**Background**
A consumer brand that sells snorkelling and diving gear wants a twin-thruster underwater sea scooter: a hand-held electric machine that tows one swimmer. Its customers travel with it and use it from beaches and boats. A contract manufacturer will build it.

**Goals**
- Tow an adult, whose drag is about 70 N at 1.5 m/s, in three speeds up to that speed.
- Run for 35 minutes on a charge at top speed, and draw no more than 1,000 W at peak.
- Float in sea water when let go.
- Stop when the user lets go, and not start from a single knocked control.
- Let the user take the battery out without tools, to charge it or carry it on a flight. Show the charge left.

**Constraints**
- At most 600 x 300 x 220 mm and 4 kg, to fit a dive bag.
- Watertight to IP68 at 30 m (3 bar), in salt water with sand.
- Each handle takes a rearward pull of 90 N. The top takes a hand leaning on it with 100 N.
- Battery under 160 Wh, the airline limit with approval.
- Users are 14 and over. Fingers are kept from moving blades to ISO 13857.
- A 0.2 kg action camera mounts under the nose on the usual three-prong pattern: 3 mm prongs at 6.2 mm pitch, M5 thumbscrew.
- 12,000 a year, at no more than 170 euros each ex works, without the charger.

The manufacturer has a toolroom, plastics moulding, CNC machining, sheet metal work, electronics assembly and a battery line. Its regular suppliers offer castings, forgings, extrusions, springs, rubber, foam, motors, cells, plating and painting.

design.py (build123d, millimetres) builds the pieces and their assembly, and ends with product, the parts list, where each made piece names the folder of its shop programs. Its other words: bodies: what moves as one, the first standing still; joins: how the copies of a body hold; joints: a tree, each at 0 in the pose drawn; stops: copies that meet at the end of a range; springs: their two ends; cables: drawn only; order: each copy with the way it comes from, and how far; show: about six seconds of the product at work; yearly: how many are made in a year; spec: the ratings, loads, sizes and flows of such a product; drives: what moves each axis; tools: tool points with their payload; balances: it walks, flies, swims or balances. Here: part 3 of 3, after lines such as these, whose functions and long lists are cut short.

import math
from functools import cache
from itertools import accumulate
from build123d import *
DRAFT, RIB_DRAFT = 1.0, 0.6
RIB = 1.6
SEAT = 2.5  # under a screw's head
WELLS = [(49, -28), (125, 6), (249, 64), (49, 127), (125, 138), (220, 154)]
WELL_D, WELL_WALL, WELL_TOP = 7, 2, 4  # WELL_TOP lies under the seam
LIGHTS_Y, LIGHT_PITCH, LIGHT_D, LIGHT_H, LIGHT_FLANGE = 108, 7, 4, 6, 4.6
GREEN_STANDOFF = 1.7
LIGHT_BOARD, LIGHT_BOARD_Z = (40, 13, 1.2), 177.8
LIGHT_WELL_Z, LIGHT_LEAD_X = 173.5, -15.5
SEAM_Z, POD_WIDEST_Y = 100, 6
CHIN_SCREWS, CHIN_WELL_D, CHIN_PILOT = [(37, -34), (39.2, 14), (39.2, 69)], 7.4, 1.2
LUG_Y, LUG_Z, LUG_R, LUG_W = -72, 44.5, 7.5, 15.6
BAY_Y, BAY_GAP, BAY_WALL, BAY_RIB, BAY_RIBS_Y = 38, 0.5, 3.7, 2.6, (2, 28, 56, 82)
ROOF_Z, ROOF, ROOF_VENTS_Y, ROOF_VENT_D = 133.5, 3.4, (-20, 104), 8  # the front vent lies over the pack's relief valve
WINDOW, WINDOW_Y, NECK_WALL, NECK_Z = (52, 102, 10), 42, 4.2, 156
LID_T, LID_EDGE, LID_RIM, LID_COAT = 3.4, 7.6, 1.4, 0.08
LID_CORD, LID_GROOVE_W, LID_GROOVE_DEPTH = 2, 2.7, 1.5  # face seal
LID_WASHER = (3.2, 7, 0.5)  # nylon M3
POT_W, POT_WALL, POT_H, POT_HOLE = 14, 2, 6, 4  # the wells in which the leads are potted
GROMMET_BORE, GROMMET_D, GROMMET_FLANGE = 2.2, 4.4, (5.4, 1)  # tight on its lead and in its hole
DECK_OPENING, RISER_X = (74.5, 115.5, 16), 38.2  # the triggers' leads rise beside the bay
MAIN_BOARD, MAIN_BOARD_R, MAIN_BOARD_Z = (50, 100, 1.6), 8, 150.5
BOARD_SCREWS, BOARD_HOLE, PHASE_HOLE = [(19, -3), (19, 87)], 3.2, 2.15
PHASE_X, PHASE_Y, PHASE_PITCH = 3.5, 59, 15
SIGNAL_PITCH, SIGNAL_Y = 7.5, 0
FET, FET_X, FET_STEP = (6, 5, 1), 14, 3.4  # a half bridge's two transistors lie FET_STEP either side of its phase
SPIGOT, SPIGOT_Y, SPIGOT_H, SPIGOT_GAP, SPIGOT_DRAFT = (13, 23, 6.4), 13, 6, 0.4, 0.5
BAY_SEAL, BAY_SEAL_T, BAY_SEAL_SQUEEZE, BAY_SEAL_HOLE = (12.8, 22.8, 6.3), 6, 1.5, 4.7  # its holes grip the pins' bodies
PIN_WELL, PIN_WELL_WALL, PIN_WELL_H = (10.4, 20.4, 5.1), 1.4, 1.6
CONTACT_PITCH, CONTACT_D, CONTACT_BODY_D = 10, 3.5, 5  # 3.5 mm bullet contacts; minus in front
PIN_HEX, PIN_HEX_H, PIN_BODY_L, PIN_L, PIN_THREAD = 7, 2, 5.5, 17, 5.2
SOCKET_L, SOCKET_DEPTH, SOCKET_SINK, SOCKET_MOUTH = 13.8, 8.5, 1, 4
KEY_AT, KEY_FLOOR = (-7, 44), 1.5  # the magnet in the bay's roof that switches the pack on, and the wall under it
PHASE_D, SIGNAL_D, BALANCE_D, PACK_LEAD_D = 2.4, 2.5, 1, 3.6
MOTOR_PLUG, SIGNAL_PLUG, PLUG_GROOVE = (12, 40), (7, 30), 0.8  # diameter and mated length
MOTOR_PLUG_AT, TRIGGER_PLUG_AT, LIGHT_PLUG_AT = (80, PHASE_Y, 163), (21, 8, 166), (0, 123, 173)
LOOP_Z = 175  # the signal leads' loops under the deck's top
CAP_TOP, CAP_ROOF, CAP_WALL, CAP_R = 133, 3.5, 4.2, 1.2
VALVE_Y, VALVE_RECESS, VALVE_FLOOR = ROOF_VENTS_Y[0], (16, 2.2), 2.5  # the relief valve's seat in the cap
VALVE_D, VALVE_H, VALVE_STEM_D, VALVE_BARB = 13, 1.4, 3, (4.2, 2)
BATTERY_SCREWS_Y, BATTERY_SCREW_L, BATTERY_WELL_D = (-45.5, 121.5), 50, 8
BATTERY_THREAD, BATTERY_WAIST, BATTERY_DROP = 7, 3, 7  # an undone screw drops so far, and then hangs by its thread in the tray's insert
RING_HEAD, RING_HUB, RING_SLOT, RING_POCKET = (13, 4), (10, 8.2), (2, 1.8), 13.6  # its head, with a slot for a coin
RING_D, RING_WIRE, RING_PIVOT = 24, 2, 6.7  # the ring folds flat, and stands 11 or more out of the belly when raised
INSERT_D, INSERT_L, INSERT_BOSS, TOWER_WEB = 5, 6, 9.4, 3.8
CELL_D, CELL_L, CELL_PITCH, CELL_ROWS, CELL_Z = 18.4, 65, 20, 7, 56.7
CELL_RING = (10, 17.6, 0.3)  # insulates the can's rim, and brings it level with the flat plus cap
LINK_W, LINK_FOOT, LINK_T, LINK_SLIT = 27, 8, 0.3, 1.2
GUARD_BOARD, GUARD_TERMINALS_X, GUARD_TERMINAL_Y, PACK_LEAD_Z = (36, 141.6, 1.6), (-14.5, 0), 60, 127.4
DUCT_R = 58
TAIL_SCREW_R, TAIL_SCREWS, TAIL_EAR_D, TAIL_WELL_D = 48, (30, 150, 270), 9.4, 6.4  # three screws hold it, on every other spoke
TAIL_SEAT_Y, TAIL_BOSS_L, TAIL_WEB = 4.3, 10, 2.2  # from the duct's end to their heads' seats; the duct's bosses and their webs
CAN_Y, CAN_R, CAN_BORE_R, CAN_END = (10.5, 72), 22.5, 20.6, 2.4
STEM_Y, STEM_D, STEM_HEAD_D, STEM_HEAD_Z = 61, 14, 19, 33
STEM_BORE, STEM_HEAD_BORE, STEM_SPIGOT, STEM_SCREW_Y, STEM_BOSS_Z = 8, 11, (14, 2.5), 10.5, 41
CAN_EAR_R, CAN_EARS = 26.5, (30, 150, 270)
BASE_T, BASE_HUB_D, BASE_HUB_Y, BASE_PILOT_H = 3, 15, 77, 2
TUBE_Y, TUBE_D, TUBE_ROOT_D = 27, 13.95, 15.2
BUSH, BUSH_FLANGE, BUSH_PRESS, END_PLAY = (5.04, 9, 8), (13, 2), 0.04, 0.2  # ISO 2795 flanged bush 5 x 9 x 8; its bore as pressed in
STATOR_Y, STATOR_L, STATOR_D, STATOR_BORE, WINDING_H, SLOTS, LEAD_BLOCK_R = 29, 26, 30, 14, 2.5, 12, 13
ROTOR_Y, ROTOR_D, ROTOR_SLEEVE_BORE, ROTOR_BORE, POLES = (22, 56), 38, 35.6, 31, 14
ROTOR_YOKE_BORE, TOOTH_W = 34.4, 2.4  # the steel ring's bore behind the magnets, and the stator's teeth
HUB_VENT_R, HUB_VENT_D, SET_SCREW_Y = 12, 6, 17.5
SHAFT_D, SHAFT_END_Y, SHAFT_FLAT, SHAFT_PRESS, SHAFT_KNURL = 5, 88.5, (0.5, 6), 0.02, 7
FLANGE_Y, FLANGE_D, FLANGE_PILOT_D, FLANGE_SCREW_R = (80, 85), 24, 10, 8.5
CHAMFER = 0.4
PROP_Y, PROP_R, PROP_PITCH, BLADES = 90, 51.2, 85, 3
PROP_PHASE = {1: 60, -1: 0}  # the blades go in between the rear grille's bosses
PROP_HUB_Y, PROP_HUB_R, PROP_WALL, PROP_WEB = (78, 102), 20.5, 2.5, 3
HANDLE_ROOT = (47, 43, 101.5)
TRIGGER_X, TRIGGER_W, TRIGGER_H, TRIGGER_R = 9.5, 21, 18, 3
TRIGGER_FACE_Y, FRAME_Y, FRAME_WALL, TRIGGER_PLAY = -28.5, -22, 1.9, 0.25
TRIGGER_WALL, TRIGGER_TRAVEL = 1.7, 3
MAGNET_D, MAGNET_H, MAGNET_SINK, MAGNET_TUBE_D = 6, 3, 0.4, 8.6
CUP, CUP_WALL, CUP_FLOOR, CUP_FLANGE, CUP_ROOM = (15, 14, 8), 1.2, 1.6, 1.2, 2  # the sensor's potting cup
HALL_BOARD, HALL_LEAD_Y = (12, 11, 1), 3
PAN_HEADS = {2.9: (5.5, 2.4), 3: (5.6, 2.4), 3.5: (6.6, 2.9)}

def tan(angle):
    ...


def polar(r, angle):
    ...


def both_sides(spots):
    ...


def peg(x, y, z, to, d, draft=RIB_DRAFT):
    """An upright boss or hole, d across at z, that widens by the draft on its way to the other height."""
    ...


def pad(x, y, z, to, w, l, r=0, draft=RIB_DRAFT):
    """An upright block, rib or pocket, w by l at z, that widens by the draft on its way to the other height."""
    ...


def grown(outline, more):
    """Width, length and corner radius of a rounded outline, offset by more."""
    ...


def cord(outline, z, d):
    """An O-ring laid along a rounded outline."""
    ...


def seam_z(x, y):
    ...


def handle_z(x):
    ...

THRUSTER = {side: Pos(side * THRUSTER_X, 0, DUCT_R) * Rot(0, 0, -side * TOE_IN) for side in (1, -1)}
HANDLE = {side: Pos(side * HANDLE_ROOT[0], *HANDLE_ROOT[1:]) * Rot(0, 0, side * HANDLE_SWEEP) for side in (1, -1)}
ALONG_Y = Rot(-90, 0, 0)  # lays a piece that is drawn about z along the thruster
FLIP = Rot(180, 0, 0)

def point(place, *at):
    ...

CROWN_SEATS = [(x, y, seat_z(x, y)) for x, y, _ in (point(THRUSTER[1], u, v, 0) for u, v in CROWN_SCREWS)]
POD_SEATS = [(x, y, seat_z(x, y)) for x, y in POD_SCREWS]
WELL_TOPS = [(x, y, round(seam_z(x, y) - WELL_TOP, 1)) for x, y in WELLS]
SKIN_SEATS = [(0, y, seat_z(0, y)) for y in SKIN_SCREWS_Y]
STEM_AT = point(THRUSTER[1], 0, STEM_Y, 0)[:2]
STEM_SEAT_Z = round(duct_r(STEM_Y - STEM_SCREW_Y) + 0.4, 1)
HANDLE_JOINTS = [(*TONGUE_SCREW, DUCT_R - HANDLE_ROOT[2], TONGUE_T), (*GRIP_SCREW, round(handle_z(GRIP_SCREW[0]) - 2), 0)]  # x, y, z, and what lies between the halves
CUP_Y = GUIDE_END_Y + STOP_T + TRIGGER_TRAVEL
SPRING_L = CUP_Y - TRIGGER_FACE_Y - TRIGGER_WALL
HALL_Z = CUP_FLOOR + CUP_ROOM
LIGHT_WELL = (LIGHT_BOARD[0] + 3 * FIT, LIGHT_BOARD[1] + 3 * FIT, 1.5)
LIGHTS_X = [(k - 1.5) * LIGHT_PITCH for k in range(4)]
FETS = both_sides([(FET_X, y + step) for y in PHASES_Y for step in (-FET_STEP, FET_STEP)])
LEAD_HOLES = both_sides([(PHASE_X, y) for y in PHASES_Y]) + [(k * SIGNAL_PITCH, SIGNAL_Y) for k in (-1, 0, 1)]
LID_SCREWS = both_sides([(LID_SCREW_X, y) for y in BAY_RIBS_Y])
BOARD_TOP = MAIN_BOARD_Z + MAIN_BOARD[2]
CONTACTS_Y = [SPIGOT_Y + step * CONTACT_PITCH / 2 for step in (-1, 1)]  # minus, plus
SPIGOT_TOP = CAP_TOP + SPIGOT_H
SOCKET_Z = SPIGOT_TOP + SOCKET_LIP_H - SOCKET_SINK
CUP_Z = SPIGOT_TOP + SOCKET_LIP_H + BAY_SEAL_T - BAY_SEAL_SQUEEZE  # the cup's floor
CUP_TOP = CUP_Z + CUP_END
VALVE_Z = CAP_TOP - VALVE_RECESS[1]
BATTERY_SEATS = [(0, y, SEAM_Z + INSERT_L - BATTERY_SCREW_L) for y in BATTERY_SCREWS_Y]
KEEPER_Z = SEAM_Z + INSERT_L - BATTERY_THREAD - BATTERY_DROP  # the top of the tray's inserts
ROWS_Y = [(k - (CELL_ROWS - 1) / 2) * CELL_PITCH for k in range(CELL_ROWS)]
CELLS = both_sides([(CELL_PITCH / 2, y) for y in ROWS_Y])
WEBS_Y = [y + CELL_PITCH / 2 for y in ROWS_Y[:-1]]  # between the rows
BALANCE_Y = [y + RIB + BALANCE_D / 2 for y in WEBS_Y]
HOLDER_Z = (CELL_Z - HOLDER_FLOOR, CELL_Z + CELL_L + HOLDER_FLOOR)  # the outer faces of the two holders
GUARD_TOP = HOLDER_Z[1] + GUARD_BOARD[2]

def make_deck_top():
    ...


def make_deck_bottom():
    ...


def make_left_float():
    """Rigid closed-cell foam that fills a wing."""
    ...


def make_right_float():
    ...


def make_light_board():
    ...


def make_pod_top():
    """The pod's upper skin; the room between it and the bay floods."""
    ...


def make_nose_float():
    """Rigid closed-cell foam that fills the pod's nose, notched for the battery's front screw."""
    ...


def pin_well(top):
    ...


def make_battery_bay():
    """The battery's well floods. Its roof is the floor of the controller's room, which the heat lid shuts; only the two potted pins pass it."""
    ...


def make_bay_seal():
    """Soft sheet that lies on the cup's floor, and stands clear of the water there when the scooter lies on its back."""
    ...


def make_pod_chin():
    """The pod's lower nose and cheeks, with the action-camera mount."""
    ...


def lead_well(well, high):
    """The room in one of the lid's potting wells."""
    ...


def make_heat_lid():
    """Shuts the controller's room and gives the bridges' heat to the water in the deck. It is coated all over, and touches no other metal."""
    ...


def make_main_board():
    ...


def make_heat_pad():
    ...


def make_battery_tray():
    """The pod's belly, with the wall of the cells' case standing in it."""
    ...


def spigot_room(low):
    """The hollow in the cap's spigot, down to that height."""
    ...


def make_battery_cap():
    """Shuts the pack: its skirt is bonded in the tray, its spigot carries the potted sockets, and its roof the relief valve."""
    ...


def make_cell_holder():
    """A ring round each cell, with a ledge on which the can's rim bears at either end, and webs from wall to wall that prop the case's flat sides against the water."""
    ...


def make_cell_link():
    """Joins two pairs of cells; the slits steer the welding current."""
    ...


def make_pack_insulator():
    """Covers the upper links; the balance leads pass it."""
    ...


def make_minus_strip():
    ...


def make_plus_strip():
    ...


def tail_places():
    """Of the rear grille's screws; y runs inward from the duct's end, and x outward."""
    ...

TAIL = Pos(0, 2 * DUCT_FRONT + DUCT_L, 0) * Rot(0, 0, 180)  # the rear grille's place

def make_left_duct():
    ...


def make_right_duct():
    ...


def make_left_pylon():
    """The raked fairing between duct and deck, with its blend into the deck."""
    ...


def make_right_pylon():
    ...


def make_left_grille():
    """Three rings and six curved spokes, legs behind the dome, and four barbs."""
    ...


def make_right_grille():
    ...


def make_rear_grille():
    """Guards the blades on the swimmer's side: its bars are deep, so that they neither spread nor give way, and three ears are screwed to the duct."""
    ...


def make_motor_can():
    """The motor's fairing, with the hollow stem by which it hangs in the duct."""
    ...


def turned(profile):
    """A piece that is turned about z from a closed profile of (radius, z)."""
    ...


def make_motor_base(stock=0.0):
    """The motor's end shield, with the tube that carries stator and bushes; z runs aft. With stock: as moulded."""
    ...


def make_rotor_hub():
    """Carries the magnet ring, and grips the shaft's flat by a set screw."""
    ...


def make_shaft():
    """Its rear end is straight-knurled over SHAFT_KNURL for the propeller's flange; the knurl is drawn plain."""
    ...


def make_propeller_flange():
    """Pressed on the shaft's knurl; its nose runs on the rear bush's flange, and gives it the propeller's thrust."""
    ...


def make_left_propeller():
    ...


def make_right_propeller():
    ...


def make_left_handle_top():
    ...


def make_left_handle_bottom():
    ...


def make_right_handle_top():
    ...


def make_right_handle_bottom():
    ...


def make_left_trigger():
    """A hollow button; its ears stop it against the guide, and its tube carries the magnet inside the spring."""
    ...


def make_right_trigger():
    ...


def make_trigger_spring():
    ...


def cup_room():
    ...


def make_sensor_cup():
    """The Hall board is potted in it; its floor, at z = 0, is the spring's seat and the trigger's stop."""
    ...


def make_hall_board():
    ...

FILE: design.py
# ---------------------------------------------------------------- Bought parts
def pan_screw(d, length, tip, key=None):
    """A pan head screw with a point of that length, and a cross recess or a socket for that key."""
    head, high = PAN_HEADS[d]
    end = max(d / 2 - tip / 2, d / 10)
    with BuildPart() as screw:
        add(turned([(0, -length), (end, -length), (d / 2, tip - length), (d / 2, 0), (head / 2, 0), (head / 2, 0.55 * high), (0.32 * head, high), (0, high)]))
        with BuildSketch(Plane.XY.offset(high)):
            if key:
                RegularPolygon(key / 2, 6, major_radius=False)
            else:
                Rectangle(d, d / 4)
                Rectangle(d / 4, d)
        extrude(amount=-0.6 * high, mode=Mode.SUBTRACT)
    return screw.part


def tapping_screw(d, length, key=None):
    return pan_screw(d, length, 0.8 * d, key)


def socket_screw(profile, top, key, depth):
    with BuildPart() as screw:
        add(turned(profile))
        with BuildSketch(Plane.XY.offset(top)):
            RegularPolygon(key / 2, 6, major_radius=False)
        extrude(amount=-depth, mode=Mode.SUBTRACT)
    return screw.part


def make_battery_screw():
    """A captive M4 screw with a waisted shank. Its half ring folds to either side of the hub, and stays where it is put."""
    (d, high), (hub, top), (slot, deep) = RING_HEAD, RING_HUB, RING_SLOT
    length, waist, thread, r = BATTERY_SCREW_L, BATTERY_WAIST / 2, BATTERY_THREAD - BATTERY_SCREW_L, (RING_D - RING_WIRE) / 2
    with BuildPart() as screw:
        add(turned([(0, -length), (1.55, -length), (2, 0.5 - length), (2, thread), (waist, thread + 0.5), (waist, 0), (d / 2, 0), (d / 2, high), (hub / 2, high), (hub / 2, top - CHAMFER), (hub / 2 - CHAMFER, top), (0, top)]))
        with BuildSketch(Plane.XY.offset(RING_PIVOT), mode=Mode.PRIVATE) as path:
            Circle(r)
            split(bisect_by=Plane.XZ, keep=Keep.BOTTOM)
            fillet(path.vertices(), RING_WIRE)
        with BuildSketch(Plane.YZ):
            with Locations((0, RING_PIVOT)):
                Circle(RING_WIRE / 2)
        sweep(path=path.sketch.wire())
        add(pad(0, 0, top - deep, top, slot, d, draft=0), mode=Mode.SUBTRACT)
    return screw.part


def make_set_screw():  # ISO 4026 M3 x 4
    return socket_screw([(0, -4), (1.15, -4), (1.5, -3.65), (1.5, 0), (0, 0)], 0, 1.5, 1.55)


def ring(bore, outside, start, end):
    return turned([(bore / 2, start), (outside / 2, start), (outside / 2, end), (bore / 2, end)])


def make_insert():
    return ring(4, INSERT_D, -INSERT_L, 0)


def make_magnet():
    with BuildPart() as magnet:
        Cylinder(MAGNET_D / 2, MAGNET_H, align=(Align.CENTER, Align.CENTER, Align.MIN))
        chamfer(magnet.edges().filter_by(GeomType.CIRCLE), 0.15)
    return magnet.part


def make_cell():
    """Flat-topped."""
    r, shoulder = CELL_D / 2, CELL_L - CELL_RING[2]
    return turned([(0, 0), (r - 0.4, 0), (r, 0.5), (r, shoulder - 0.5), (r - 0.4, shoulder), (3.3, shoulder), (3.3, CELL_L), (0, CELL_L)])


def make_bush():
    """The flange lies at z = 0."""
    bore, outside, length, (flange, thick) = BUSH[0], BUSH[1] + BUSH_PRESS, BUSH[2], BUSH_FLANGE
    return turned([(bore / 2, 0.3), (bore / 2 + 0.3, 0), (flange / 2, 0), (flange / 2, thick), (outside / 2, thick), (outside / 2, length - 0.4), (outside / 2 - 0.3, length), (bore / 2, length)])


def coil_room(more=0.0):
    """Inner and outer radius of the stator's slots."""
    return STATOR_BORE / 2 + 2.2 + more, STATOR_D / 2 - 1.2 - more


def make_stator():
    with BuildPart() as stack:
        with BuildSketch(Plane.XY.offset(STATOR_Y)):
            Circle(STATOR_D / 2)
            Circle(coil_room()[1], mode=Mode.SUBTRACT)
            with PolarLocations(STATOR_D / 2, SLOTS, 180 / SLOTS):
                Rectangle(4, 1.4, mode=Mode.SUBTRACT)
            Circle(coil_room()[0])
            with PolarLocations(sum(coil_room()) / 2, SLOTS):
                Rectangle(5.4, TOOTH_W)
            Circle(STATOR_BORE / 2, mode=Mode.SUBTRACT)
        extrude(amount=STATOR_L)
    return stack.part


def make_windings():
    """Twelve coils, sealed in epoxy, and the block in which they meet their leads."""
    (inner, outer), front, rear = coil_room(), STATOR_Y - WINDING_H, STATOR_Y + STATOR_L + WINDING_H
    with BuildPart() as coils:
        add(turned([(inner, front + 1), (inner + 1, front), (outer - 1, front), (outer, front + 1), (outer, rear - 1), (outer - 1, rear), (inner + 1, rear), (inner, rear - 1)]))
        add(make_stator(), mode=Mode.SUBTRACT)
        for z in (front, rear):
            with Locations((0, 0, z)):
                with PolarLocations((inner + outer) / 2, SLOTS, 180 / SLOTS):
                    Box(outer - inner + 2, 0.5, WINDING_H, mode=Mode.SUBTRACT)
        add(pad(0, 1.5 - LEAD_BLOCK_R, rear - 1.5, STEM_Y + PHASE_D + 1, 8, 3, 1, 0))
    return coils.part


def make_magnet_ring():
    """Fourteen magnets in a steel ring, which is bored wider at the front for the hub."""
    with BuildPart() as rotor:
        with BuildSketch(Plane.XY.offset(STATOR_Y)):
            Circle(ROTOR_YOKE_BORE / 2)
            Circle(ROTOR_BORE / 2, mode=Mode.SUBTRACT)
            with PolarLocations(ROTOR_BORE / 2, POLES):
                Rectangle(ROTOR_YOKE_BORE - ROTOR_BORE + 1, 1, mode=Mode.SUBTRACT)
        extrude(amount=STATOR_L)
        add(ring(ROTOR_YOKE_BORE, ROTOR_D, STATOR_Y, ROTOR_Y[1]))
        add(ring(ROTOR_SLEEVE_BORE, ROTOR_D, ROTOR_Y[0], STATOR_Y))
    return rotor.part


def make_transistor():
    with BuildPart() as package:
        Box(*FET, align=(Align.CENTER, Align.CENTER, Align.MIN))
    return package.part


def make_battery_plug():
    """A sprung bullet pin that hangs from its tapped hexagon at z = 0."""
    body, r = -PIN_HEX_H - PIN_BODY_L, CONTACT_D / 2
    with BuildPart() as pin:
        with BuildSketch():
            RegularPolygon(PIN_HEX / 2, 6, major_radius=False)
        extrude(amount=-PIN_HEX_H)
        add(turned([(0, -PIN_L), (r - 0.7, -PIN_L), (r, 1 - PIN_L), (r, body), (CONTACT_BODY_D / 2, body), (CONTACT_BODY_D / 2, -PIN_HEX_H), (0, -PIN_HEX_H)]))
        add(peg(0, 0, 0, -PIN_THREAD, 3, 0), mode=Mode.SUBTRACT)
    return pin.part


def make_battery_socket():
    """A blind sleeve that hangs from its mouth at z = 0; its lead is soldered in the side of its foot."""
    r, outside = CONTACT_D / 2, CONTACT_BODY_D / 2
    return turned([(0, -SOCKET_L), (outside, -SOCKET_L), (outside, 0), (r + 0.25, 0), (r, -0.5), (r, -SOCKET_DEPTH), (0, -SOCKET_DEPTH)])


def make_protection_board():
    """With the heat spreader over its switches, its balance plug, the Hall switch that faces the bay's magnet, and the solder terminals of the pack's two leads."""
    w, l, t = GUARD_BOARD
    with BuildPart() as board:
        add([pad(0, 0, 0, t, w, l, 9, 0), pad(10, 20, t, t + 3.5, 13, 66, 1, 0), pad(0, -42, t, t + 4, 20, 6, 0.5, 0), pad(KEY_AT[0], KEY_AT[1] - BAY_Y, t, t + 4, 4, 4, 0.5, 0)])
        add([pad(x, GUARD_TERMINAL_Y + 2, t, t + 4.5, 4.6, 4, 0.5, 0) for x in GUARD_TERMINALS_X])
    return board.part


def make_relief_valve():
    """An umbrella that lies on its seat at z = 0, and is held by the barb on its stem."""
    rim, stem, (barb, tail) = VALVE_D / 2, VALVE_STEM_D / 2, VALVE_BARB
    return turned([(0, VALVE_H), (rim / 2, VALVE_H), (rim, VALVE_H / 3), (rim, 0), (stem, 0), (stem, -VALVE_FLOOR), (barb / 2, -VALVE_FLOOR), (stem / 2, -VALVE_FLOOR - tail), (0, -VALVE_FLOOR - tail)])


def make_lead_grommet():
    """Its flange lies at z = 0; drawn before it is squeezed between its lead and the lid."""
    bore, r, (flange, thick) = GROMMET_BORE / 2, GROMMET_D / 2, GROMMET_FLANGE
    return turned([(bore, thick), (flange / 2, thick), (flange / 2, 0), (r, 0), (r, CHAMFER - LID_T), (r - CHAMFER, -LID_T), (bore, -LID_T)])


def make_lid_seal():
    return cord(grown(WINDOW, NECK_WALL / 2), 0, LID_CORD)


def lamp(standoff):
    """A 4 mm lamp on its spacer."""
    r, top = LIGHT_D / 2, standoff + LIGHT_H
    with BuildPart() as led:
        add([peg(0, 0, 0, standoff + 1, LIGHT_FLANGE, 0), peg(0, 0, 0, top, LIGHT_D, 0)])
        fillet(led.edges().group_by(Axis.Z)[-1], r - 0.05)
    return led.part


def plug_half(plug, male):
    """Half of a sealed, keyed in-line connector, along z from the face where the two meet."""
    r, half, groove = plug[0] / 2, plug[1] / 2, RIB / 2 + 0.35
    middle, nose = half / 2, r - PLUG_GROOVE - 0.9
    with BuildPart() as part:
        add(turned([(0, 0), (r - 0.3, 0), (r, 0.3), (r, middle - groove), (r - PLUG_GROOVE, middle - groove), (r - PLUG_GROOVE, middle + groove), (r, middle + groove),
                    (r, half - 4), (0.7 * r, half), (0, half)]))
        way = -1 if male else 1
        add([peg(0, 0, 0, way * (middle - 2), 2 * nose, 0), pad(nose, 0, 0, way * (middle - 2), 1, 1, draft=0)], mode=Mode.ADD if male else Mode.SUBTRACT)
    return part.part


def make_lid_potting(well):
    """Resin that fills a well in the lid, over the grommets that shut its floor."""
    top, (flange, thick) = NECK_Z + LID_T, GROMMET_FLANGE
    with BuildPart() as resin:
        add(lead_well(well, POT_H - 0.3))
        add([peg(u, v, top - 1, top + thick, flange, 0) for u, v in LEAD_HOLES], mode=Mode.SUBTRACT)
        add([peg(u, v, top, top + POT_H, (PHASE_D, SIGNAL_D)[well], 0) for u, v in LEAD_HOLES], mode=Mode.SUBTRACT)
    return resin.part


def make_pin_potting():
    """Resin that seals the two pins in the bay's cup, and keeps their hexagons from turning."""
    with BuildPart() as resin:
        add(pin_well(CUP_TOP + PIN_WELL_H - 0.1))
        with BuildSketch(Plane.XY.offset(MAIN_BOARD_Z)):
            with Locations([(0, y) for y in CONTACTS_Y]):
                RegularPolygon(PIN_HEX / 2, 6, major_radius=False)
        extrude(amount=-PIN_HEX_H, mode=Mode.SUBTRACT)
    return resin.part

def make_socket_potting():
    """Resin that seals the two sockets in the pack's spigot."""
    with BuildPart() as resin:
        add(BAY * spigot_room(CAP_TOP - CAP_ROOF + 0.3))
        add([peg(0, y, GUARD_TOP, SPIGOT_TOP, CONTACT_BODY_D, 0) for y in CONTACTS_Y], mode=Mode.SUBTRACT)
    return resin.part


def make_light_potting():
    with BuildPart() as resin:
        add(pad(0, LIGHTS_Y, LIGHT_WELL_Z - 1, LIGHT_BOARD_Z, *LIGHT_WELL, draft=-RIB_DRAFT))
        split(bisect_by=Plane.XY.offset(LIGHT_WELL_Z + 0.3))
        add(peg(LIGHT_LEAD_X, LIGHTS_Y, LIGHT_WELL_Z, LIGHT_BOARD_Z, SIGNAL_D, 0), mode=Mode.SUBTRACT)
    return resin.part


def make_sensor_potting():
    with BuildPart() as resin:
        add(pad(0, 0, CUP[2] + 1, HALL_Z + HALL_BOARD[2], *cup_room(), -DRAFT))
        split(bisect_by=Plane.XY.offset(CUP[2] - 1), keep=Keep.BOTTOM)
        add(peg(0, -HALL_LEAD_Y, HALL_Z, CUP[2], SIGNAL_D, 0), mode=Mode.SUBTRACT)
    return resin.part


# ---------------------------------------------------------------- Assembly
SIDES = (1, -1)  # left, right
MOTOR = {s: THRUSTER[s] * ALONG_Y for s in SIDES}
SPINNING = {s: THRUSTER[s] * Rot(0, PROP_PHASE[s], 0) for s in SIDES}
ROTOR = {s: SPINNING[s] * ALONG_Y for s in SIDES}
TRIGGER = {s: HANDLE[s] * Pos(s * TRIGGER_X, 0, handle_z(TRIGGER_X)) for s in SIDES}
SENSOR = {s: TRIGGER[s] * ALONG_Y * Pos(0, 0, CUP_Y) for s in SIDES}
BUSHES = [MOTOR[s] * end for s in SIDES for end in (Pos(0, 0, TUBE_Y - BUSH_FLANGE[1]), Pos(0, 0, BASE_HUB_Y + BUSH_FLANGE[1]) * FLIP)]
BAY = Pos(0, BAY_Y, 0)
CELL_PLACES = [BAY * Pos(s * CELL_PITCH / 2, y, CELL_Z + row % 2 * CELL_L) * Rot(row % 2 * 180, 0, 0) for row, y in enumerate(ROWS_Y) for s in SIDES]
MAGNETS = [*(SENSOR[s] * Pos(0, 0, -TRIGGER_TRAVEL - MAGNET_SINK - MAGNET_H) for s in SIDES), Pos(*KEY_AT, ROOF_Z + KEY_FLOOR)]
PINS = [Pos(0, y, MAIN_BOARD_Z) for y in CONTACTS_Y]
MOTOR_PLUGS = [Pos(at) * Rot(0, s * 90, 0) for s, at in zip(SIDES, both_sides([MOTOR_PLUG_AT]))]
SIGNAL_PLUGS = [*(Pos(at) * ALONG_Y for at in both_sides([TRIGGER_PLUG_AT])), Pos(LIGHT_PLUG_AT) * Rot(0, -90, 0)]

if __name__ == "__main__":
    motor_can, rear_grille, motor_base, stator, windings = make_motor_can(), make_rear_grille(), make_motor_base(), make_stator(), make_windings()
    magnet_ring, rotor_hub, shaft, flange, set_screw = make_magnet_ring(), make_rotor_hub(), make_shaft(), make_propeller_flange(), make_set_screw()
    bush, magnet, spring, pin, socket = make_bush(), make_magnet(), make_trigger_spring(), make_battery_plug(), make_battery_socket()
    sensor_cup, hall_board, sensor_potting = make_sensor_cup(), make_hall_board(), make_sensor_potting()
    cell, holder, link, battery_screw, insert = make_cell(), make_cell_holder(), make_cell_link(), make_battery_screw(), make_insert()
    transistor, heat_pad, green_lamp = make_transistor(), make_heat_pad(), lamp(GREEN_STANDOFF)
    motor_plug, motor_socket, signal_plug, signal_socket = (plug_half(size, male) for size in (MOTOR_PLUG, SIGNAL_PLUG) for male in (True, False))
    small_short, small_long, large_short, large_long = (tapping_screw(d, length) for d in (2.9, 3.5) for length in (9.5, 13))
    deck_screw, contact_screw, propeller_screw = tapping_screw(2.9, 9.5, key=2), pan_screw(3, 6, 0.4), pan_screw(3, 8, 0.4)
    lid_washer, cell_ring, grommet = ring(*LID_WASHER[:2], 0, LID_WASHER[2]), ring(*CELL_RING[:2], -CELL_RING[2], 0), make_lead_grommet()
    assembly = Compound(children=[
        Location() * make_deck_bottom(),  # Deck bottom-1
        Location() * make_deck_top(),  # Deck top-1
        Location() * make_left_float(),  # Left float-1
        Location() * make_right_float(),  # Right float-1
        *[Pos(x, y, z - WELL_WALL) * FLIP * deck_screw for x, y, z in both_sides(WELL_TOPS)],  # Deck screw
        Pos(0, LIGHTS_Y, LIGHT_BOARD_Z) * make_light_board(),  # Light board-1
        Pos(LIGHTS_X[0], LIGHTS_Y, LIGHT_BOARD_Z + LIGHT_BOARD[2]) * lamp(0),  # Red lamp-1
        *[Pos(x, LIGHTS_Y, LIGHT_BOARD_Z + LIGHT_BOARD[2]) * green_lamp for x in LIGHTS_X[1:]],  # Green lamp
        Location() * make_light_potting(),  # Light potting-1
        *[place * motor_plug for place in MOTOR_PLUGS],  # Motor plug
        *[place * FLIP * motor_socket for place in MOTOR_PLUGS],  # Motor socket
        *[place * signal_plug for place in SIGNAL_PLUGS],  # Signal plug
        *[place * FLIP * signal_socket for place in SIGNAL_PLUGS],  # Signal socket
        Location() * make_pod_top(),  # Pod top-1
        Location() * make_battery_bay(),  # Battery bay-1
        Location() * make_nose_float(),  # Nose float-1
        Location() * make_pod_chin(),  # Pod chin-1
        *[Pos(x, y, z + SEAT) * large_short for x, y, z in both_sides(POD_SEATS) + SKIN_SEATS],  # Pod screw
        *[Pos(x, y, SEAM_Z - CHIN_PILOT - SEAT) * FLIP * large_long for x, y in both_sides(CHIN_SCREWS)],  # Chin screw
        *[Pos(0, y, 0) * place * insert for place in (Pos(0, 0, SEAM_Z) * FLIP, Pos(0, 0, KEEPER_Z)) for y in BATTERY_SCREWS_Y],  # Insert
        Location() * make_heat_lid(),  # Heat lid-1
        Pos(0, WINDOW_Y, NECK_Z + LID_GROOVE_DEPTH / 2) * make_lid_seal(),  # Lid seal-1
        *[Pos(x, y, NECK_Z + LID_T) * lid_washer for x, y in LID_SCREWS],  # Lid washer
        *[Pos(x, y, NECK_Z + LID_T + LID_WASHER[2]) * small_long for x, y in LID_SCREWS],  # Lid screw
        *[Pos(x, y, NECK_Z + LID_T) * grommet for x, y in LEAD_HOLES],  # Lead grommet
        Location() * make_lid_potting(0),  # Phase potting-1
        Location() * make_lid_potting(1),  # Signal potting-1
        Pos(0, WINDOW_Y, MAIN_BOARD_Z) * make_main_board(),  # Main board-1
        *[Pos(x, y, BOARD_TOP) * transistor for x, y in FETS],  # Transistor
        *[Pos(s * FET_X, PHASE_Y, BOARD_TOP + FET[2]) * heat_pad for s in SIDES],  # Heat pad
        *[Pos(x, y, BOARD_TOP) * small_short for x, y in both_sides(BOARD_SCREWS)],  # Board screw
        *[place * pin for place in PINS],  # Battery plug
        Location() * make_pin_potting(),  # Pin potting-1
        *[Pos(0, y, BOARD_TOP) * contact_screw for y in CONTACTS_Y],  # Contact screw
        Location() * make_battery_tray(),  # Battery tray-1
        BAY * make_battery_cap(),  # Battery cap-1
        Pos(0, VALVE_Y, VALVE_Z) * make_relief_valve(),  # Relief valve-1
        Pos(0, SPIGOT_Y, CUP_Z - BAY_SEAL_T) * make_bay_seal(),  # Bay seal-1
        *[Pos(seat) * Rot(0, 0, turn) * FLIP * battery_screw for seat, turn in zip(BATTERY_SEATS, (180, 0))],  # Battery screw
        BAY * Pos(0, 0, HOLDER_Z[0]) * holder,  # Cell holder-1
        BAY * Pos(0, 0, HOLDER_Z[1]) * FLIP * holder,  # Cell holder-2
        *[place * cell for place in CELL_PLACES],  # Cell
        *[place * Pos(0, 0, CELL_L) * cell_ring for place in CELL_PLACES],  # Insulating ring
        *[BAY * Pos(0, y, CELL_Z + (-LINK_T if row % 2 else CELL_L)) * link for row, y in enumerate(WEBS_Y)],  # Cell link
        BAY * Pos(0, ROWS_Y[0], CELL_Z - LINK_T) * Rot(0, 0, 180) * make_minus_strip(),  # Minus strip-1
        BAY * Pos(0, ROWS_Y[-1], CELL_Z + CELL_L) * make_plus_strip(),  # Plus strip-1
        BAY * Pos(0, 0, CELL_Z + CELL_L + LINK_T) * make_pack_insulator(),  # Pack insulator-1
        BAY * Pos(0, 0, HOLDER_Z[1]) * make_protection_board(),  # Protection board-1
        *[Pos(0, y, SOCKET_Z) * socket for y in CONTACTS_Y],  # Battery socket
        Location() * make_socket_potting(),  # Socket potting-1
        THRUSTER[1] * make_left_duct(),  # Left duct-1
        THRUSTER[-1] * make_right_duct(),  # Right duct-1
        THRUSTER[1] * make_left_pylon(),  # Left pylon-1
        THRUSTER[-1] * make_right_pylon(),  # Right pylon-1
        THRUSTER[1] * make_left_grille(),  # Left grille-1
        THRUSTER[-1] * make_right_grille(),  # Right grille-1
        *[THRUSTER[s] * TAIL * rear_grille for s in SIDES],  # Rear grille
        *[THRUSTER[s] * TAIL * place * Pos(0, TAIL_SEAT_Y, 0) * ALONG_Y * FLIP * small_short for s in SIDES for place in tail_places()],  # Grille screw
        *[Pos(x, y, z + SEAT) * large_long for x, y, z in both_sides(CROWN_SEATS)],  # Duct screw
        *[THRUSTER[s] * motor_can for s in SIDES],  # Motor can
        *[THRUSTER[s] * Pos(0, STEM_Y + step * STEM_SCREW_Y, STEM_SEAT_Z) * small_long for s in SIDES for step in (1, -1)],  # Stem screw
        *[MOTOR[s] * motor_base for s in SIDES],  # Motor base
        *[MOTOR[s] * Pos(*polar(CAN_EAR_R, -angle), CAN_Y[1] + BASE_T) * small_short for s in SIDES for angle in CAN_EARS],  # Base screw
        *[MOTOR[s] * stator for s in SIDES],  # Stator
        *[MOTOR[s] * windings for s in SIDES],  # Windings
        *[place * bush for place in BUSHES],  # Bush
        *[ROTOR[s] * magnet_ring for s in SIDES],  # Magnet ring
        *[ROTOR[s] * rotor_hub for s in SIDES],  # Rotor hub
        *[ROTOR[s] * shaft for s in SIDES],  # Shaft
        *[ROTOR[s] * flange for s in SIDES],  # Propeller flange
        *[ROTOR[s] * Pos(SHAFT_D / 2 - SHAFT_FLAT[0] + 4, 0, SET_SCREW_Y) * Rot(0, 90, 0) * set_screw for s in SIDES],  # Set screw
        SPINNING[1] * make_left_propeller(),  # Left propeller-1
        SPINNING[-1] * make_right_propeller(),  # Right propeller-1
        *[ROTOR[s] * Pos(step * FLANGE_SCREW_R, 0, FLANGE_Y[1] + PROP_WEB) * propeller_screw for s in SIDES for step in (1, -1)],  # Propeller screw
        HANDLE[1] * make_left_handle_top(),  # Left handle top-1
        HANDLE[1] * make_left_handle_bottom(),  # Left handle bottom-1
        HANDLE[-1] * make_right_handle_top(),  # Right handle top-1
        HANDLE[-1] * make_right_handle_bottom(),  # Right handle bottom-1
        *[HANDLE[s] * Pos(s * x, y, z - between / 2 - WELL_WALL) * FLIP * small_long for s in SIDES for x, y, z, between in HANDLE_JOINTS],  # Handle screw
        TRIGGER[1] * make_left_trigger(),  # Left trigger-1
        TRIGGER[-1] * make_right_trigger(),  # Right trigger-1
        *[place * magnet for place in MAGNETS],  # Magnet
        *[SENSOR[s] * Pos(0, 0, -SPRING_L) * spring for s in SIDES],  # Trigger spring
        *[SENSOR[s] * sensor_cup for s in SIDES],  # Sensor cup
        *[SENSOR[s] * Pos(0, 0, HALL_Z + HALL_BOARD[2]) * FLIP * hall_board for s in SIDES],  # Hall board
        *[SENSOR[s] * sensor_potting for s in SIDES],  # Sensor potting
    ])


# ---------------------------------------------------------------- Cables
def lead(d, finish, corners):
    """A cable on the frame that runs straight from corner to corner and rounds each on 3.3 diameters."""
    corners = [Vector(c) for c in corners]
    ways = [(b - a).normalized() for a, b in zip(corners, corners[1:])]
    through = [(corners[0], ways[0])]
    for corner, a, b in zip(corners[1:], ways, ways[1:]):
        r, half = 3.3 * d, a.get_angle(b) / 2
        middle = corner + (b - a).normalized() * r * (1 / polar(1, half)[0] - 1)
        through += [(corner - a * r * tan(half), a), (middle, (a + b).normalized()), (corner + b * r * tan(half), b)]
    through.append((corners[-1], ways[-1]))
    through = [spot for spot, before in zip(through, [None, *through]) if not before or (spot[0] - before[0]).length > 0.5]
    return {"d": d, "finish": finish, "through": [["frame", [round(v, 3) for v in at], [round(v, 4) for v in along]] for at, along in through]}


def on_side(s, corners):
    return [(s * x, y, z) for x, y, z in corners]


def phase_leads(s, k):
    """Phase k (-1, 0, 1) from the main board to the motor's plug, and on from there to the stator."""
    (x, y, z), half, apart = MOTOR_PLUG_AT, MOTOR_PLUG[1] / 2, PHASE_D + 0.2
    pad_y, y, over = y + k * PHASE_PITCH, y + k * apart, NECK_Z + LID_T + POT_H + 8
    stem = [point(THRUSTER[1], 0, STEM_Y + k * apart, up) for up in (seam_z(*STEM_AT) - DUCT_R - 5, LEAD_BLOCK_R)]
    colour = ("yellow rubber", "blue rubber", "green rubber")[k]
    return [lead(PHASE_D, colour, on_side(s, [(PHASE_X, pad_y, BOARD_TOP), (PHASE_X, pad_y, over), (PHASE_X + 14, pad_y, over), (x - half - 8, y, z), (x - half, y, z)])),
            lead(PHASE_D, colour, on_side(s, [(x + half, y, z), (x + half + 6, y, z - 1), (x + half + 30, y, seam_z(x + half + 30, y) - 4), *stem]))]


def trigger_leads(s):
    """From the Hall board through the handle and the flooded room beside the bay to its plug, and on to the main board."""
    (x, y, z), half = TRIGGER_PLUG_AT, SIGNAL_PLUG[1] / 2
    start, back = (point(SENSOR[1], 0, -HALL_LEAD_Y, up) for up in (HALL_Z + HALL_BOARD[2], CUP[2] + 7.5))
    hall = [start, back, (RISER_X, back[1] - 3, back[2] + 8), (RISER_X, HANDLE_ROOT[1], ROOF_Z), (RISER_X, HANDLE_ROOT[1], z), (x, HANDLE_ROOT[1] - 6, z), (x, y + half, z)]
    loop = [(x, y - half, z), (x, y - half - 11, z), (SIGNAL_PITCH - 1, y - half - 11, LOOP_Z), (SIGNAL_PITCH, SIGNAL_Y, LOOP_Z), (SIGNAL_PITCH, SIGNAL_Y, BOARD_TOP)]
    return [lead(SIGNAL_D, "black rubber", on_side(s, corners)) for corners in (hall, loop)]


def light_leads():
    (x, y, z), half, over = LIGHT_PLUG_AT, SIGNAL_PLUG[1] / 2, LOOP_Z
    low, out = LIGHT_WELL_Z - 7.5, half + 19
    board = [(LIGHT_LEAD_X, LIGHTS_Y, LIGHT_BOARD_Z), (LIGHT_LEAD_X, LIGHTS_Y, low), (-out, LIGHTS_Y - 1, low), (-out, y, z), (x - half, y, z)]
    main = [(x + half, y, z), (out, y, z), (out, PHASE_Y + 30, over), (0, PHASE_Y + 30, over), (0, SIGNAL_Y, over), (0, SIGNAL_Y, BOARD_TOP)]
    return [lead(SIGNAL_D, "black rubber", corners) for corners in (board, main)]


def pack_leads():
    """From the two sockets to the protection board's far end; they are long enough to be soldered there with the cap lifted off."""
    (minus, plus), (x, _), end, r = CONTACTS_Y, GUARD_TERMINALS_X, BAY_Y + GUARD_TERMINAL_Y, CONTACT_BODY_D / 2
    return [lead(PACK_LEAD_D, "black rubber", [(-r, minus, PACK_LEAD_Z), (x, minus, PACK_LEAD_Z), (x, end, PACK_LEAD_Z)]),
            lead(PACK_LEAD_D, "red rubber", [(0, plus + r, PACK_LEAD_Z), (0, end, PACK_LEAD_Z)])]


def balance_leads():
    """From each link to the protection board; those of the lower links rise between four cells, and the others are pins."""
    return [lead(BALANCE_D, "white rubber", [(0, BAY_Y + y, z) for z in (CELL_Z + (0 if row % 2 else CELL_L + LINK_T), HOLDER_Z[1])]) for row, y in enumerate(BALANCE_Y)]


# ---------------------------------------------------------------- Product
HAND = {1: "Left", -1: "Right"}
UP, DOWN = [0, 0, 1], [0, 0, -1]


def way(place, *along):
    return [round(b - a, 4) for a, b in zip(point(place, 0, 0, 0), point(place, *along))]


def copies(name, count, first=1):
    return [f"{name}-{k}" for k in range(first, first + count)]


def of_side(s, name, count=1):
    """A side's copies of a piece that both sides have."""
    return copies(name, count, 1 + count * (s < 0))


def one(s, name):
    return of_side(s, name)[0]


def handed(s, name):
    return f"{HAND[s]} {name}-1"


def put(names, source=None, travel=None, **more):
    step = {"put": [names] if isinstance(names, str) else names, **more}
    return {**step, "from": source, "travel": travel} if source else step


def group(name, *steps):
    return {"group": name, "steps": list(steps)}


def side_steps(s):
    """Builds one side aside: motor, thruster and handle."""
    aft, fore, back, front = way(THRUSTER[s], 0, 1, 0), way(THRUSTER[s], 0, -1, 0), way(HANDLE[s], 0, 1, 0), way(HANDLE[s], 0, -1, 0)
    name, bushes = HAND[s].lower(), of_side(s, "Bush", 2)
    return [
        group(f"{name} shaft", put(one(s, "Propeller flange")), put(one(s, "Shaft"), fore, 20)),
        group(f"{name} rotor", put(one(s, "Rotor hub")), put(one(s, "Magnet ring"), aft, 20)),
        group(f"{name} motor", put(one(s, "Motor base")), put(bushes[0], fore, 15), put(bushes[1], aft, 15), put([one(s, "Stator"), one(s, "Windings")], fore, 45),
              put(f"@{name} shaft", aft, 75), put(f"@{name} rotor", fore, 50), put(one(s, "Set screw"), way(ROTOR[s], 1, 0, 0), 20)),
        # the leads go up the stem first, lie in the can's groove as the rotor passes, and are drawn after it
        group(f"{name} drive", put(one(s, "Motor can")), put(f"@{name} motor", aft, 70), put(of_side(s, "Base screw", 3), aft, 20)),
        group(f"{name} sensor", put(one(s, "Sensor cup")), put(one(s, "Hall board"), back, 15), put(one(s, "Sensor potting"), in_place="poured")),
        group(f"{name} trigger", put(handed(s, "trigger")), put(one(s, "Magnet"), back, 10), put(one(s, "Trigger spring"), back, 30)),
        group(f"{name} side", put(handed(s, "duct")), put(f"@{name} drive", path=[[0, 0, -4.5], [round(130 * v, 2) for v in aft]]), put(of_side(s, "Stem screw", 2), UP, 25),
              put(handed(s, "propeller"), aft, 50), put(of_side(s, "Propeller screw", 2), aft, 40), put(handed(s, "grille"), fore, 25),
              put(one(s, "Rear grille"), aft, 25), put(of_side(s, "Grille screw", len(TAIL_SCREWS)), aft, 20),
              put(handed(s, "handle bottom"), DOWN, 70), put(f"@{name} sensor", UP, 30), put(f"@{name} trigger", UP, 30), put(handed(s, "handle top"), UP, 70),
              put(of_side(s, "Handle screw", 2), DOWN, 30), put(handed(s, "pylon"), UP, 40)),
    ]


def side_joins(s):
    return [
        [one(s, "Stator"), one(s, "Motor base"), "glue"], [one(s, "Magnet ring"), one(s, "Rotor hub"), "glue"],  # retaining compound
        [one(s, "Propeller flange"), one(s, "Shaft"), "press"],  # on the knurl
        *[[bush, one(s, "Motor base"), "press"] for bush in of_side(s, "Bush", 2)],  # up to their flanges
        [handed(s, "grille"), handed(s, "duct"), "snap"], [one(s, "Magnet"), handed(s, "trigger"), "glue"],
        [one(s, "Sensor potting"), one(s, "Sensor cup"), "glue"], [one(s, "Sensor potting"), one(s, "Hall board"), "glue"],  # the resin also fills the room round the sensor
    ]


def made(name, material, finish):
    return {name: {"folder": name.lower().replace(" ", "_"), "material": material, "finish": finish}}


def pair(name, material, finish):
    return {**made(f"Left {name}", material, finish), **made(f"Right {name}", material, finish)}


def unit(bought, material, finish, grams):
    return {"bought": bought, "material": material, "finish": finish, "grams": grams}


def thread(d, pitch, start, end, male):
    return {"threads": [{"male": male, "d": d, "pitch": pitch, "from": [0, 0, start], "to": [0, 0, end]}]}


def screws(size, *names):
    return {name: {"bought": size, "material": "stainless steel 316", "finish": "stainless steel"} for name in names}


SHELL, DARK = "#3b3b3d plastic", "black plastic"
MOTOR_KIT = "frameless outer-rotor brushless motor 38 x 34, 25.2 V 210 rpm/V, 0.27 ohm, 500 W peak, epoxy-sealed for flooded running"
MOTOR_CONNECTOR, SIGNAL_CONNECTOR = "sealed in-line connector IP68, 3 poles 25 A", "sealed in-line connector IP68, 5 poles 2 A"
RESIN, SOFT_RESIN = "epoxy potting compound", "soft polyurethane potting compound, re-enterable"
LAMPS = ["Red lamp-1", *copies("Green lamp", 3)]
# The nickel-plated tabs are resistance spot-welded to the cells.
CELL_JOINS = [[f"Cell link-{row + 1}", cell, "weld"] for row in range(CELL_ROWS - 1) for cell in copies("Cell", 4, 2 * row + 1)]
CELL_JOINS += [[strip, cell, "weld"] for strip, first in (("Minus strip-1", 1), ("Plus strip-1", 2 * CELL_ROWS - 1)) for cell in copies("Cell", 2, first)]
# Each ring is stuck on its cell. The cells are bonded in both holders, which takes up the scatter of their length; no load goes through the links.
RINGS = copies("Insulating ring", len(CELLS))
CELL_JOINS += [[cell, other, "glue"] for cell, paper in zip(copies("Cell", len(CELLS)), RINGS) for other in (paper, *copies("Cell holder", 2))]
RINGS_UP, RINGS_DOWN = ([name for k, name in enumerate(RINGS) if k // 2 % 2 == down] for down in (0, 1))
GROMMETS = copies("Lead grommet", len(LEAD_HOLES))

product = {
    "name": "Twin-thruster sea scooter",
    "yearly": 12000,
    "pieces": {
        **made("Deck top", "ABS", SHELL), **made("Deck bottom", "ABS", SHELL), **pair("float", "foam", "white foam"), **made("Nose float", "foam", "white foam"),
        **made("Pod top", "PC-ABS", SHELL), **made("Battery bay", "PC-ABS", DARK), **made("Pod chin", "PC-ABS", SHELL), **made("Heat pad", "silicone", "grey rubber"),
        **made("Heat lid", "aluminium A380", "black paint"),
        **made("Main board", "FR4", "green"), **made("Light board", "FR4", "green"), **made("Hall board", "FR4", "green"),
        **made("Battery tray", "PC-ABS", SHELL), **made("Battery cap", "PC-ABS", SHELL), **made("Cell holder", "PC-ABS V0", DARK), **made("Pack insulator", "PC V0", DARK),
        **made("Bay seal", "silicone", "red rubber"),  # 40 Shore A
        **made("Cell link", "steel DC01", "nickel"), **made("Minus strip", "steel DC01", "nickel"), **made("Plus strip", "steel DC01", "nickel"),
        **pair("duct", "ABS", SHELL), **pair("pylon", "ABS", SHELL), **pair("grille", "PC-ABS", SHELL), **made("Rear grille", "PC-ABS", SHELL),
        **made("Motor can", "PBT-GF30", DARK), **made("Motor base", "PBT-GF30", DARK), **pair("propeller", "PBT-GF30", DARK),
        **made("Rotor hub", "aluminium 6061-T6", "anodised aluminium"), **made("Propeller flange", "stainless steel 316", "stainless steel"), **made("Shaft", "stainless steel 316", "stainless steel"),
        **pair("handle top", "ABS", SHELL), **pair("handle bottom", "ABS", SHELL), **pair("trigger", "ABS", "#2c2c2e plastic"),
        **made("Trigger spring", "stainless steel 304", "stainless steel"), **made("Sensor cup", "ABS", DARK),
        "Stator": unit(MOTOR_KIT, "laminated silicon steel, epoxy-coated", "dark green paint", 64),
        "Windings": unit(MOTOR_KIT, "copper, potted", "copper", 48),
        "Magnet ring": unit(MOTOR_KIT, "steel ring with N38SH neodymium magnets, epoxy-coated", "nickel", 80),
        "Bush": unit("flanged plain bush 5 x 9 x 8, filled PPS for running in water", "PPS", "#8b8b84 plastic", 0.8),
        "Cell": unit("lithium-ion cell 18650, 3.6 V 2.5 Ah 20 A, flat top, in a steel can", "steel DC01", "green paint", 45),
        "Insulating ring": unit("self-adhesive fish-paper insulating ring 17.6 x 10 x 0.3", "card", "#3f6b52 paint", 0.05),
        # The water presses it shut. Its holes, 23 mm2 in all, let out 5 l of a cell's gas in a second at about 1 bar.
        "Relief valve": unit("umbrella valve 13 mm for a 2.5 mm seat, preloaded, opens at 0.3 bar", "silicone", "red rubber", 0.2),
        "Protection board": unit("7S lithium-ion protection and balancing board, 40 A, with thermistor, 50 A fuse, Hall on-switch and 47 ohm pre-charge", "FR4", "blue", 42),
        "Battery plug": {**unit("bullet contact pin 3.5 mm, 60 A, with a hexagon tapped M3", "gold-plated brass", "gold", 1.7), **thread(3, 0.5, 0, -PIN_THREAD, False)},
        "Battery socket": unit("bullet contact socket 3.5 mm, 60 A, blind", "gold-plated brass", "gold", 2.1),
        "Transistor": unit("MOSFET CSD18540Q5B, 60 V 100 A, SON 5 x 6", "epoxy", DARK, 0.1),
        "Red lamp": unit("LED 4 mm red", "epoxy", "red", 0.2),
        "Green lamp": unit("LED 4 mm green, on a spacer", "epoxy", "#8fd130 plastic", 0.2),
        "Motor plug": unit(MOTOR_CONNECTOR, "PA6 and gold-plated brass", DARK, 5), "Motor socket": unit(MOTOR_CONNECTOR, "PA6 and gold-plated brass", DARK, 5),
        "Signal plug": unit(SIGNAL_CONNECTOR, "PA6 and gold-plated brass", DARK, 1.2), "Signal socket": unit(SIGNAL_CONNECTOR, "PA6 and gold-plated brass", DARK, 1.2),
        "Lid seal": unit("O-ring 93 x 2, NBR", "rubber NBR", "black rubber", 1.2),
        # The grommets seal the leads by themselves and hold the pour; the resin is a second barrier. Once it is cut out, the lid slides up the leads and bares the board's screws.
        "Lead grommet": unit("flanged wire-seal grommet for a 2.3 to 2.6 mm lead in a 4 mm hole", "silicone", "red rubber", 0.07),
        "Phase potting": unit(SOFT_RESIN, "polyurethane", DARK, 3.1), "Signal potting": unit(SOFT_RESIN, "polyurethane", DARK, 1.3),
        "Light potting": unit(RESIN, "epoxy", DARK, 2.6), "Sensor potting": unit(RESIN, "epoxy", DARK, 0.4),
        "Pin potting": unit(RESIN, "epoxy", DARK, 0.2), "Socket potting": unit(RESIN, "epoxy", DARK, 0.6), "Lid washer": {"bought": "NYLON M3"},
        "Magnet": unit("disc magnet 6 x 3, N35, epoxy-coated", "neodymium", DARK, 0.6), "Insert": {"bought": "INSERT M4x6"},
        **screws("TAPPING 2.9x9.5", "Deck screw"),  # with a hexagon socket: at the wings' front tips a ball-end driver leans 8 degrees to pass the duct
        **screws("TAPPING 2.9x9.5", "Base screw", "Board screw", "Grille screw"), **screws("TAPPING 2.9x13", "Lid screw", "Stem screw", "Handle screw"),
        **screws("TAPPING 3.5x9.5", "Pod screw"), **screws("TAPPING 3.5x13", "Duct screw", "Chin screw"),
        **screws("ISO7045 M3x6", "Contact screw"), **screws("ISO7045 M3x8", "Propeller screw"), **screws("ISO4026 M3x4", "Set screw"),  # all three with locking compound
        # Turned by their rings, they draw the battery over its last 6 mm against 30 N, and up to 115 N in the last two turns; undone, they are the handles by which it is pulled out with 30 N.
        "Battery screw": {**unit("captive D-ring thumb screw M4 x 50, waisted, with a 24 mm ring and a coin slot", "stainless steel 316", "blackened steel", 11),
                          **thread(4, 0.7, BATTERY_THREAD - BATTERY_SCREW_L, -BATTERY_SCREW_L, True)},
    },
    "bodies": {
        "frame": ["Deck bottom-1"],
        **{f"{HAND[s].lower()} rotor": [handed(s, "propeller"), *(one(s, name) for name in ("Shaft", "Propeller flange", "Rotor hub", "Magnet ring", "Set screw")),
                                        *of_side(s, "Propeller screw", 2)] for s in SIDES},
        **{f"{HAND[s].lower()} button": [handed(s, "trigger"), one(s, "Magnet")] for s in SIDES},
    },
    "joins": [
        *side_joins(1), *side_joins(-1), *CELL_JOINS,
        *[[strip, "Protection board-1", "solder"] for strip in ("Minus strip-1", "Plus strip-1")], ["Protection board-1", "Cell holder-2", "glue"],
        *[["Pack insulator-1", name, "glue"] for name in copies("Cell link", CELL_ROWS - 1)[::2]],  # self-adhesive
        ["Relief valve-1", "Battery cap-1", "snap"], ["Magnet-3", "Battery bay-1", "glue"], *[["Bay seal-1", name, "press"] for name in copies("Battery plug", 2)],
        ["Battery cap-1", "Battery tray-1", "glue"],  # two-part acrylic in the lap and on the rim, which the water presses shut; each pack is leak-tested
        *[["Socket potting-1", name, "glue"] for name in ("Battery cap-1", *copies("Battery socket", 2))],
        *[["Pin potting-1", name, "glue"] for name in ("Battery bay-1", *copies("Battery plug", 2))],
        *[[name, host, "press"] for name, host in zip(copies("Insert", 4), ["Battery bay-1"] * 2 + ["Battery tray-1"] * 2)],  # knurled and melted in, drawn plain
        *[[name, "Main board-1", "solder"] for name in copies("Transistor", len(FETS))],
        *[[name, "Heat lid-1", "press"] for name in GROMMETS], ["Phase potting-1", "Heat lid-1", "glue"], ["Signal potting-1", "Heat lid-1", "glue"],
        *[[name, "Light board-1", "solder"] for name in LAMPS], ["Light potting-1", "Deck top-1", "glue"], ["Light potting-1", "Light board-1", "glue"],
        *[[name, "Deck top-1", "glue"] for name in LAMPS],  # clear sealant keeps the water from the board's top
    ],
    "joints": [
        *[{"name": f"{HAND[s].lower()} propeller", "type": "hinge", "on": "frame", "moves": f"{HAND[s].lower()} rotor", "at": list(point(THRUSTER[s], 0, PROP_Y, 0)), "axis": way(THRUSTER[s], 0, s, 0)} for s in SIDES],
        *[{"name": f"{HAND[s].lower()} trigger", "type": "slide", "on": "frame", "moves": f"{HAND[s].lower()} button", "at": list(point(TRIGGER[s], 0, FRAME_Y, 0)), "axis": way(HANDLE[s], 0, 1, 0),
           "range": [0, TRIGGER_TRAVEL]} for s in SIDES],
    ],
    "stops": [{"joint": f"{HAND[s].lower()} trigger", "at": at, "between": [handed(s, "trigger"), other]} for s in SIDES for at, other in ((0, handed(s, "handle top")), (TRIGGER_TRAVEL, one(s, "Sensor cup")))],
    "springs": [{"copy": one(s, "Trigger spring"), "from": ["frame", list(point(SENSOR[s], 0, 0, 0))], "to": [f"{HAND[s].lower()} button", list(point(SENSOR[s], 0, 0, -SPRING_L))]} for s in SIDES],
    "drives": [{"joint": f"{HAND[s].lower()} propeller", "by": [one(s, "Stator"), one(s, "Magnet ring")], "rated": 0.5, "peak": 0.9, "speed": 21600} for s in SIDES],
    "tools": [{"on": "Pod chin-1", "at": [0, LUG_Y, LUG_Z], "payload_kg": 0.2}],
    "balances": True,  # it swims

    # Supply: 7S2P pack, 25.2 V 5 Ah, 40 A peak, through its fused protection board, two 4 mm2 leads and the bullet contacts to the main board.
    # The pack is watertight by itself and is charged through its sockets; the controller's room stays shut while it is out.
    # Out of the bay its sockets take a charge but give nothing. Its Hall switch (10 mT) sees the bay's magnet 3 mm from home, after the contacts have met;
    # the board then fills the 880 uF through 47 ohm (0.6 A, 0.2 s) before it switches on, and is off again before the contacts part.
    # Rails: 25.2 V for each bridge (20 A) through its own 25 A fuse and shunt; behind a 1 A fuse, two step-down converters give 12 V 0.2 A for the gate drivers
    # and 3.3 V 0.1 A for controller, sensors and lamps. The controller holds each motor to 20 A, and cuts it if it stalls.
    # Each motor: six transistors and three half-bridge drivers, commutated without sensors; three 1.5 mm2 leads through a 25 A plug. No brake, encoder or fan.
    # Each trigger: a linear Hall sensor on a three-core lead faces the magnet's north pole, and gives 1.43 V when let go and 0.90 V when pressed.
    # Only 0.65 to 1.16 V counts as pressed. A broken supply or signal core (0 V), a broken ground (3 V) or a lost magnet (1.65 V) stops and locks both motors.
    # Start: both triggers, seen let go, then held together for a second; one alone starts nothing. Stop: letting go of both cuts the bridges and their 12 V.
    # Under way, one trigger alone steers in the lowest speed for 3 s at most; a double press on the right selects the next of three speeds, on the left the one before.
    # Off: after 30 s the controller sleeps, and powers the sensors only to look at them twice a second (0.2 mA in all). The four lamps hang on a five-core lead.
    "cables": [*(cable for s in SIDES for k in (-1, 0, 1) for cable in phase_leads(s, k)), *trigger_leads(1), *trigger_leads(-1), *light_leads(), *pack_leads(), *balance_leads()],
    "order": [
        *side_steps(1), *side_steps(-1),
        group("controller", put("Main board-1"), put(copies("Transistor", len(FETS)), UP, 10)),
        group("lid", put("Heat lid-1"), put(GROMMETS, UP, 10), put("Lid seal-1", DOWN, 30), put(copies("Heat pad", 2), DOWN, 10)),
        group("bay", put("Battery bay-1"), put(copies("Insert", 2), DOWN, 15), put(copies("Battery plug", 2), UP, 25), put("Pin potting-1", in_place="poured"),
              put("Bay seal-1", DOWN, 50), put("Magnet-3", UP, 25), put("@controller", UP, 20), put(copies("Board screw", 4), UP, 20), put(copies("Contact screw", 2), UP, 20),
              put("@lid", UP, 30), put(copies("Lid washer", len(LID_SCREWS)), UP, 10), put(copies("Lid screw", len(LID_SCREWS)), UP, 25),
              put("Phase potting-1", in_place="poured"), put("Signal potting-1", in_place="poured")),
        group("lights", put("Light board-1"), put(LAMPS, UP, 10)),
        group("cover", put("Deck top-1"), put("@lights", DOWN, 30), put("Light potting-1", in_place="poured")),
        group("pack", put("Cell holder-1"), put(RINGS_DOWN, UP, 30), put(copies("Cell", len(CELLS)), UP, 20), put(RINGS_UP, UP, 10), put("Cell holder-2", UP, 20),
              put(copies("Cell link", CELL_ROWS - 1)[::2], UP, 10), put(copies("Cell link", CELL_ROWS - 1)[1::2], DOWN, 10),
              put("Minus strip-1", [0, -1, 0], 30), put("Plus strip-1", UP, 10), put("Pack insulator-1", UP, 10), put("Protection board-1", UP, 15)),
        group("cap", put("Battery cap-1"), put(copies("Battery socket", 2), DOWN, 60), put("Socket potting-1", in_place="poured"), put("Relief valve-1", UP, 10)),
        group("battery", put("Battery tray-1"), put(copies("Insert", 2, 3), UP, 20), put("@pack", UP, 60), put("@cap", UP, 50)),
        put("Deck bottom-1"), put("Pod top-1", DOWN, 40), put(copies("Pod screw", 2, 5), UP, 30),
        put("@left side", DOWN, 50), put("@right side", DOWN, 50), put(copies("Duct screw", 6), UP, 30),
        put("@bay", DOWN, 90), put(copies("Pod screw", 4), UP, 30),  # after the triggers' plugs have gone up through the pod
        put("Nose float-1", DOWN, 70), put("Pod chin-1", DOWN, 40), put(copies("Chin screw", 6), DOWN, 50),
        *[put([f"Motor plug-{k}", f"Motor socket-{k}"], UP, 30) for k in (1, 2)], *[put([f"Signal plug-{k}", f"Signal socket-{k}"], UP, 30) for k in (1, 2, 3)],
        put(["Left float-1", "Right float-1"], UP, 50), put("@cover", UP, 40), put(copies("Deck screw", 2 * len(WELLS)), DOWN, 25),
        put("@battery", DOWN, 70), put(copies("Battery screw", 2), DOWN, 70),
    ],
    "show": [
        {"move": {"left trigger": TRIGGER_TRAVEL, "right trigger": TRIGGER_TRAVEL}, "seconds": 0.6}, {"light": True, "seconds": 0.4},
        {"move": {"left propeller": 1440, "right propeller": 1440}, "seconds": 3, "steady": True},
        {"move": {"right trigger": 0, "left propeller": 1620}, "seconds": 0.4, "steady": True},
        {"move": {"left propeller": 2160}, "seconds": 1.2, "steady": True},
        {"move": {"left trigger": 0}, "seconds": 0.4},
    ],
    "spec": {"size": [530, None, None], "grams": 3540, "volts": 25.2, "watts": 1000, "ip": 68, "run_hours": 0.58,
             # the motors' peak thrust on each handle, and a hand that leans on the deck
             "loads": [*({"on": handed(s, "handle top"), "newtons": 90, "way": [0, 1, 0]} for s in SIDES), {"on": "Deck top-1", "newtons": 100, "way": DOWN},
                       {"in": "Battery bay-1", "bar": 3}]},  # the water at 30 m, which presses from outside
}
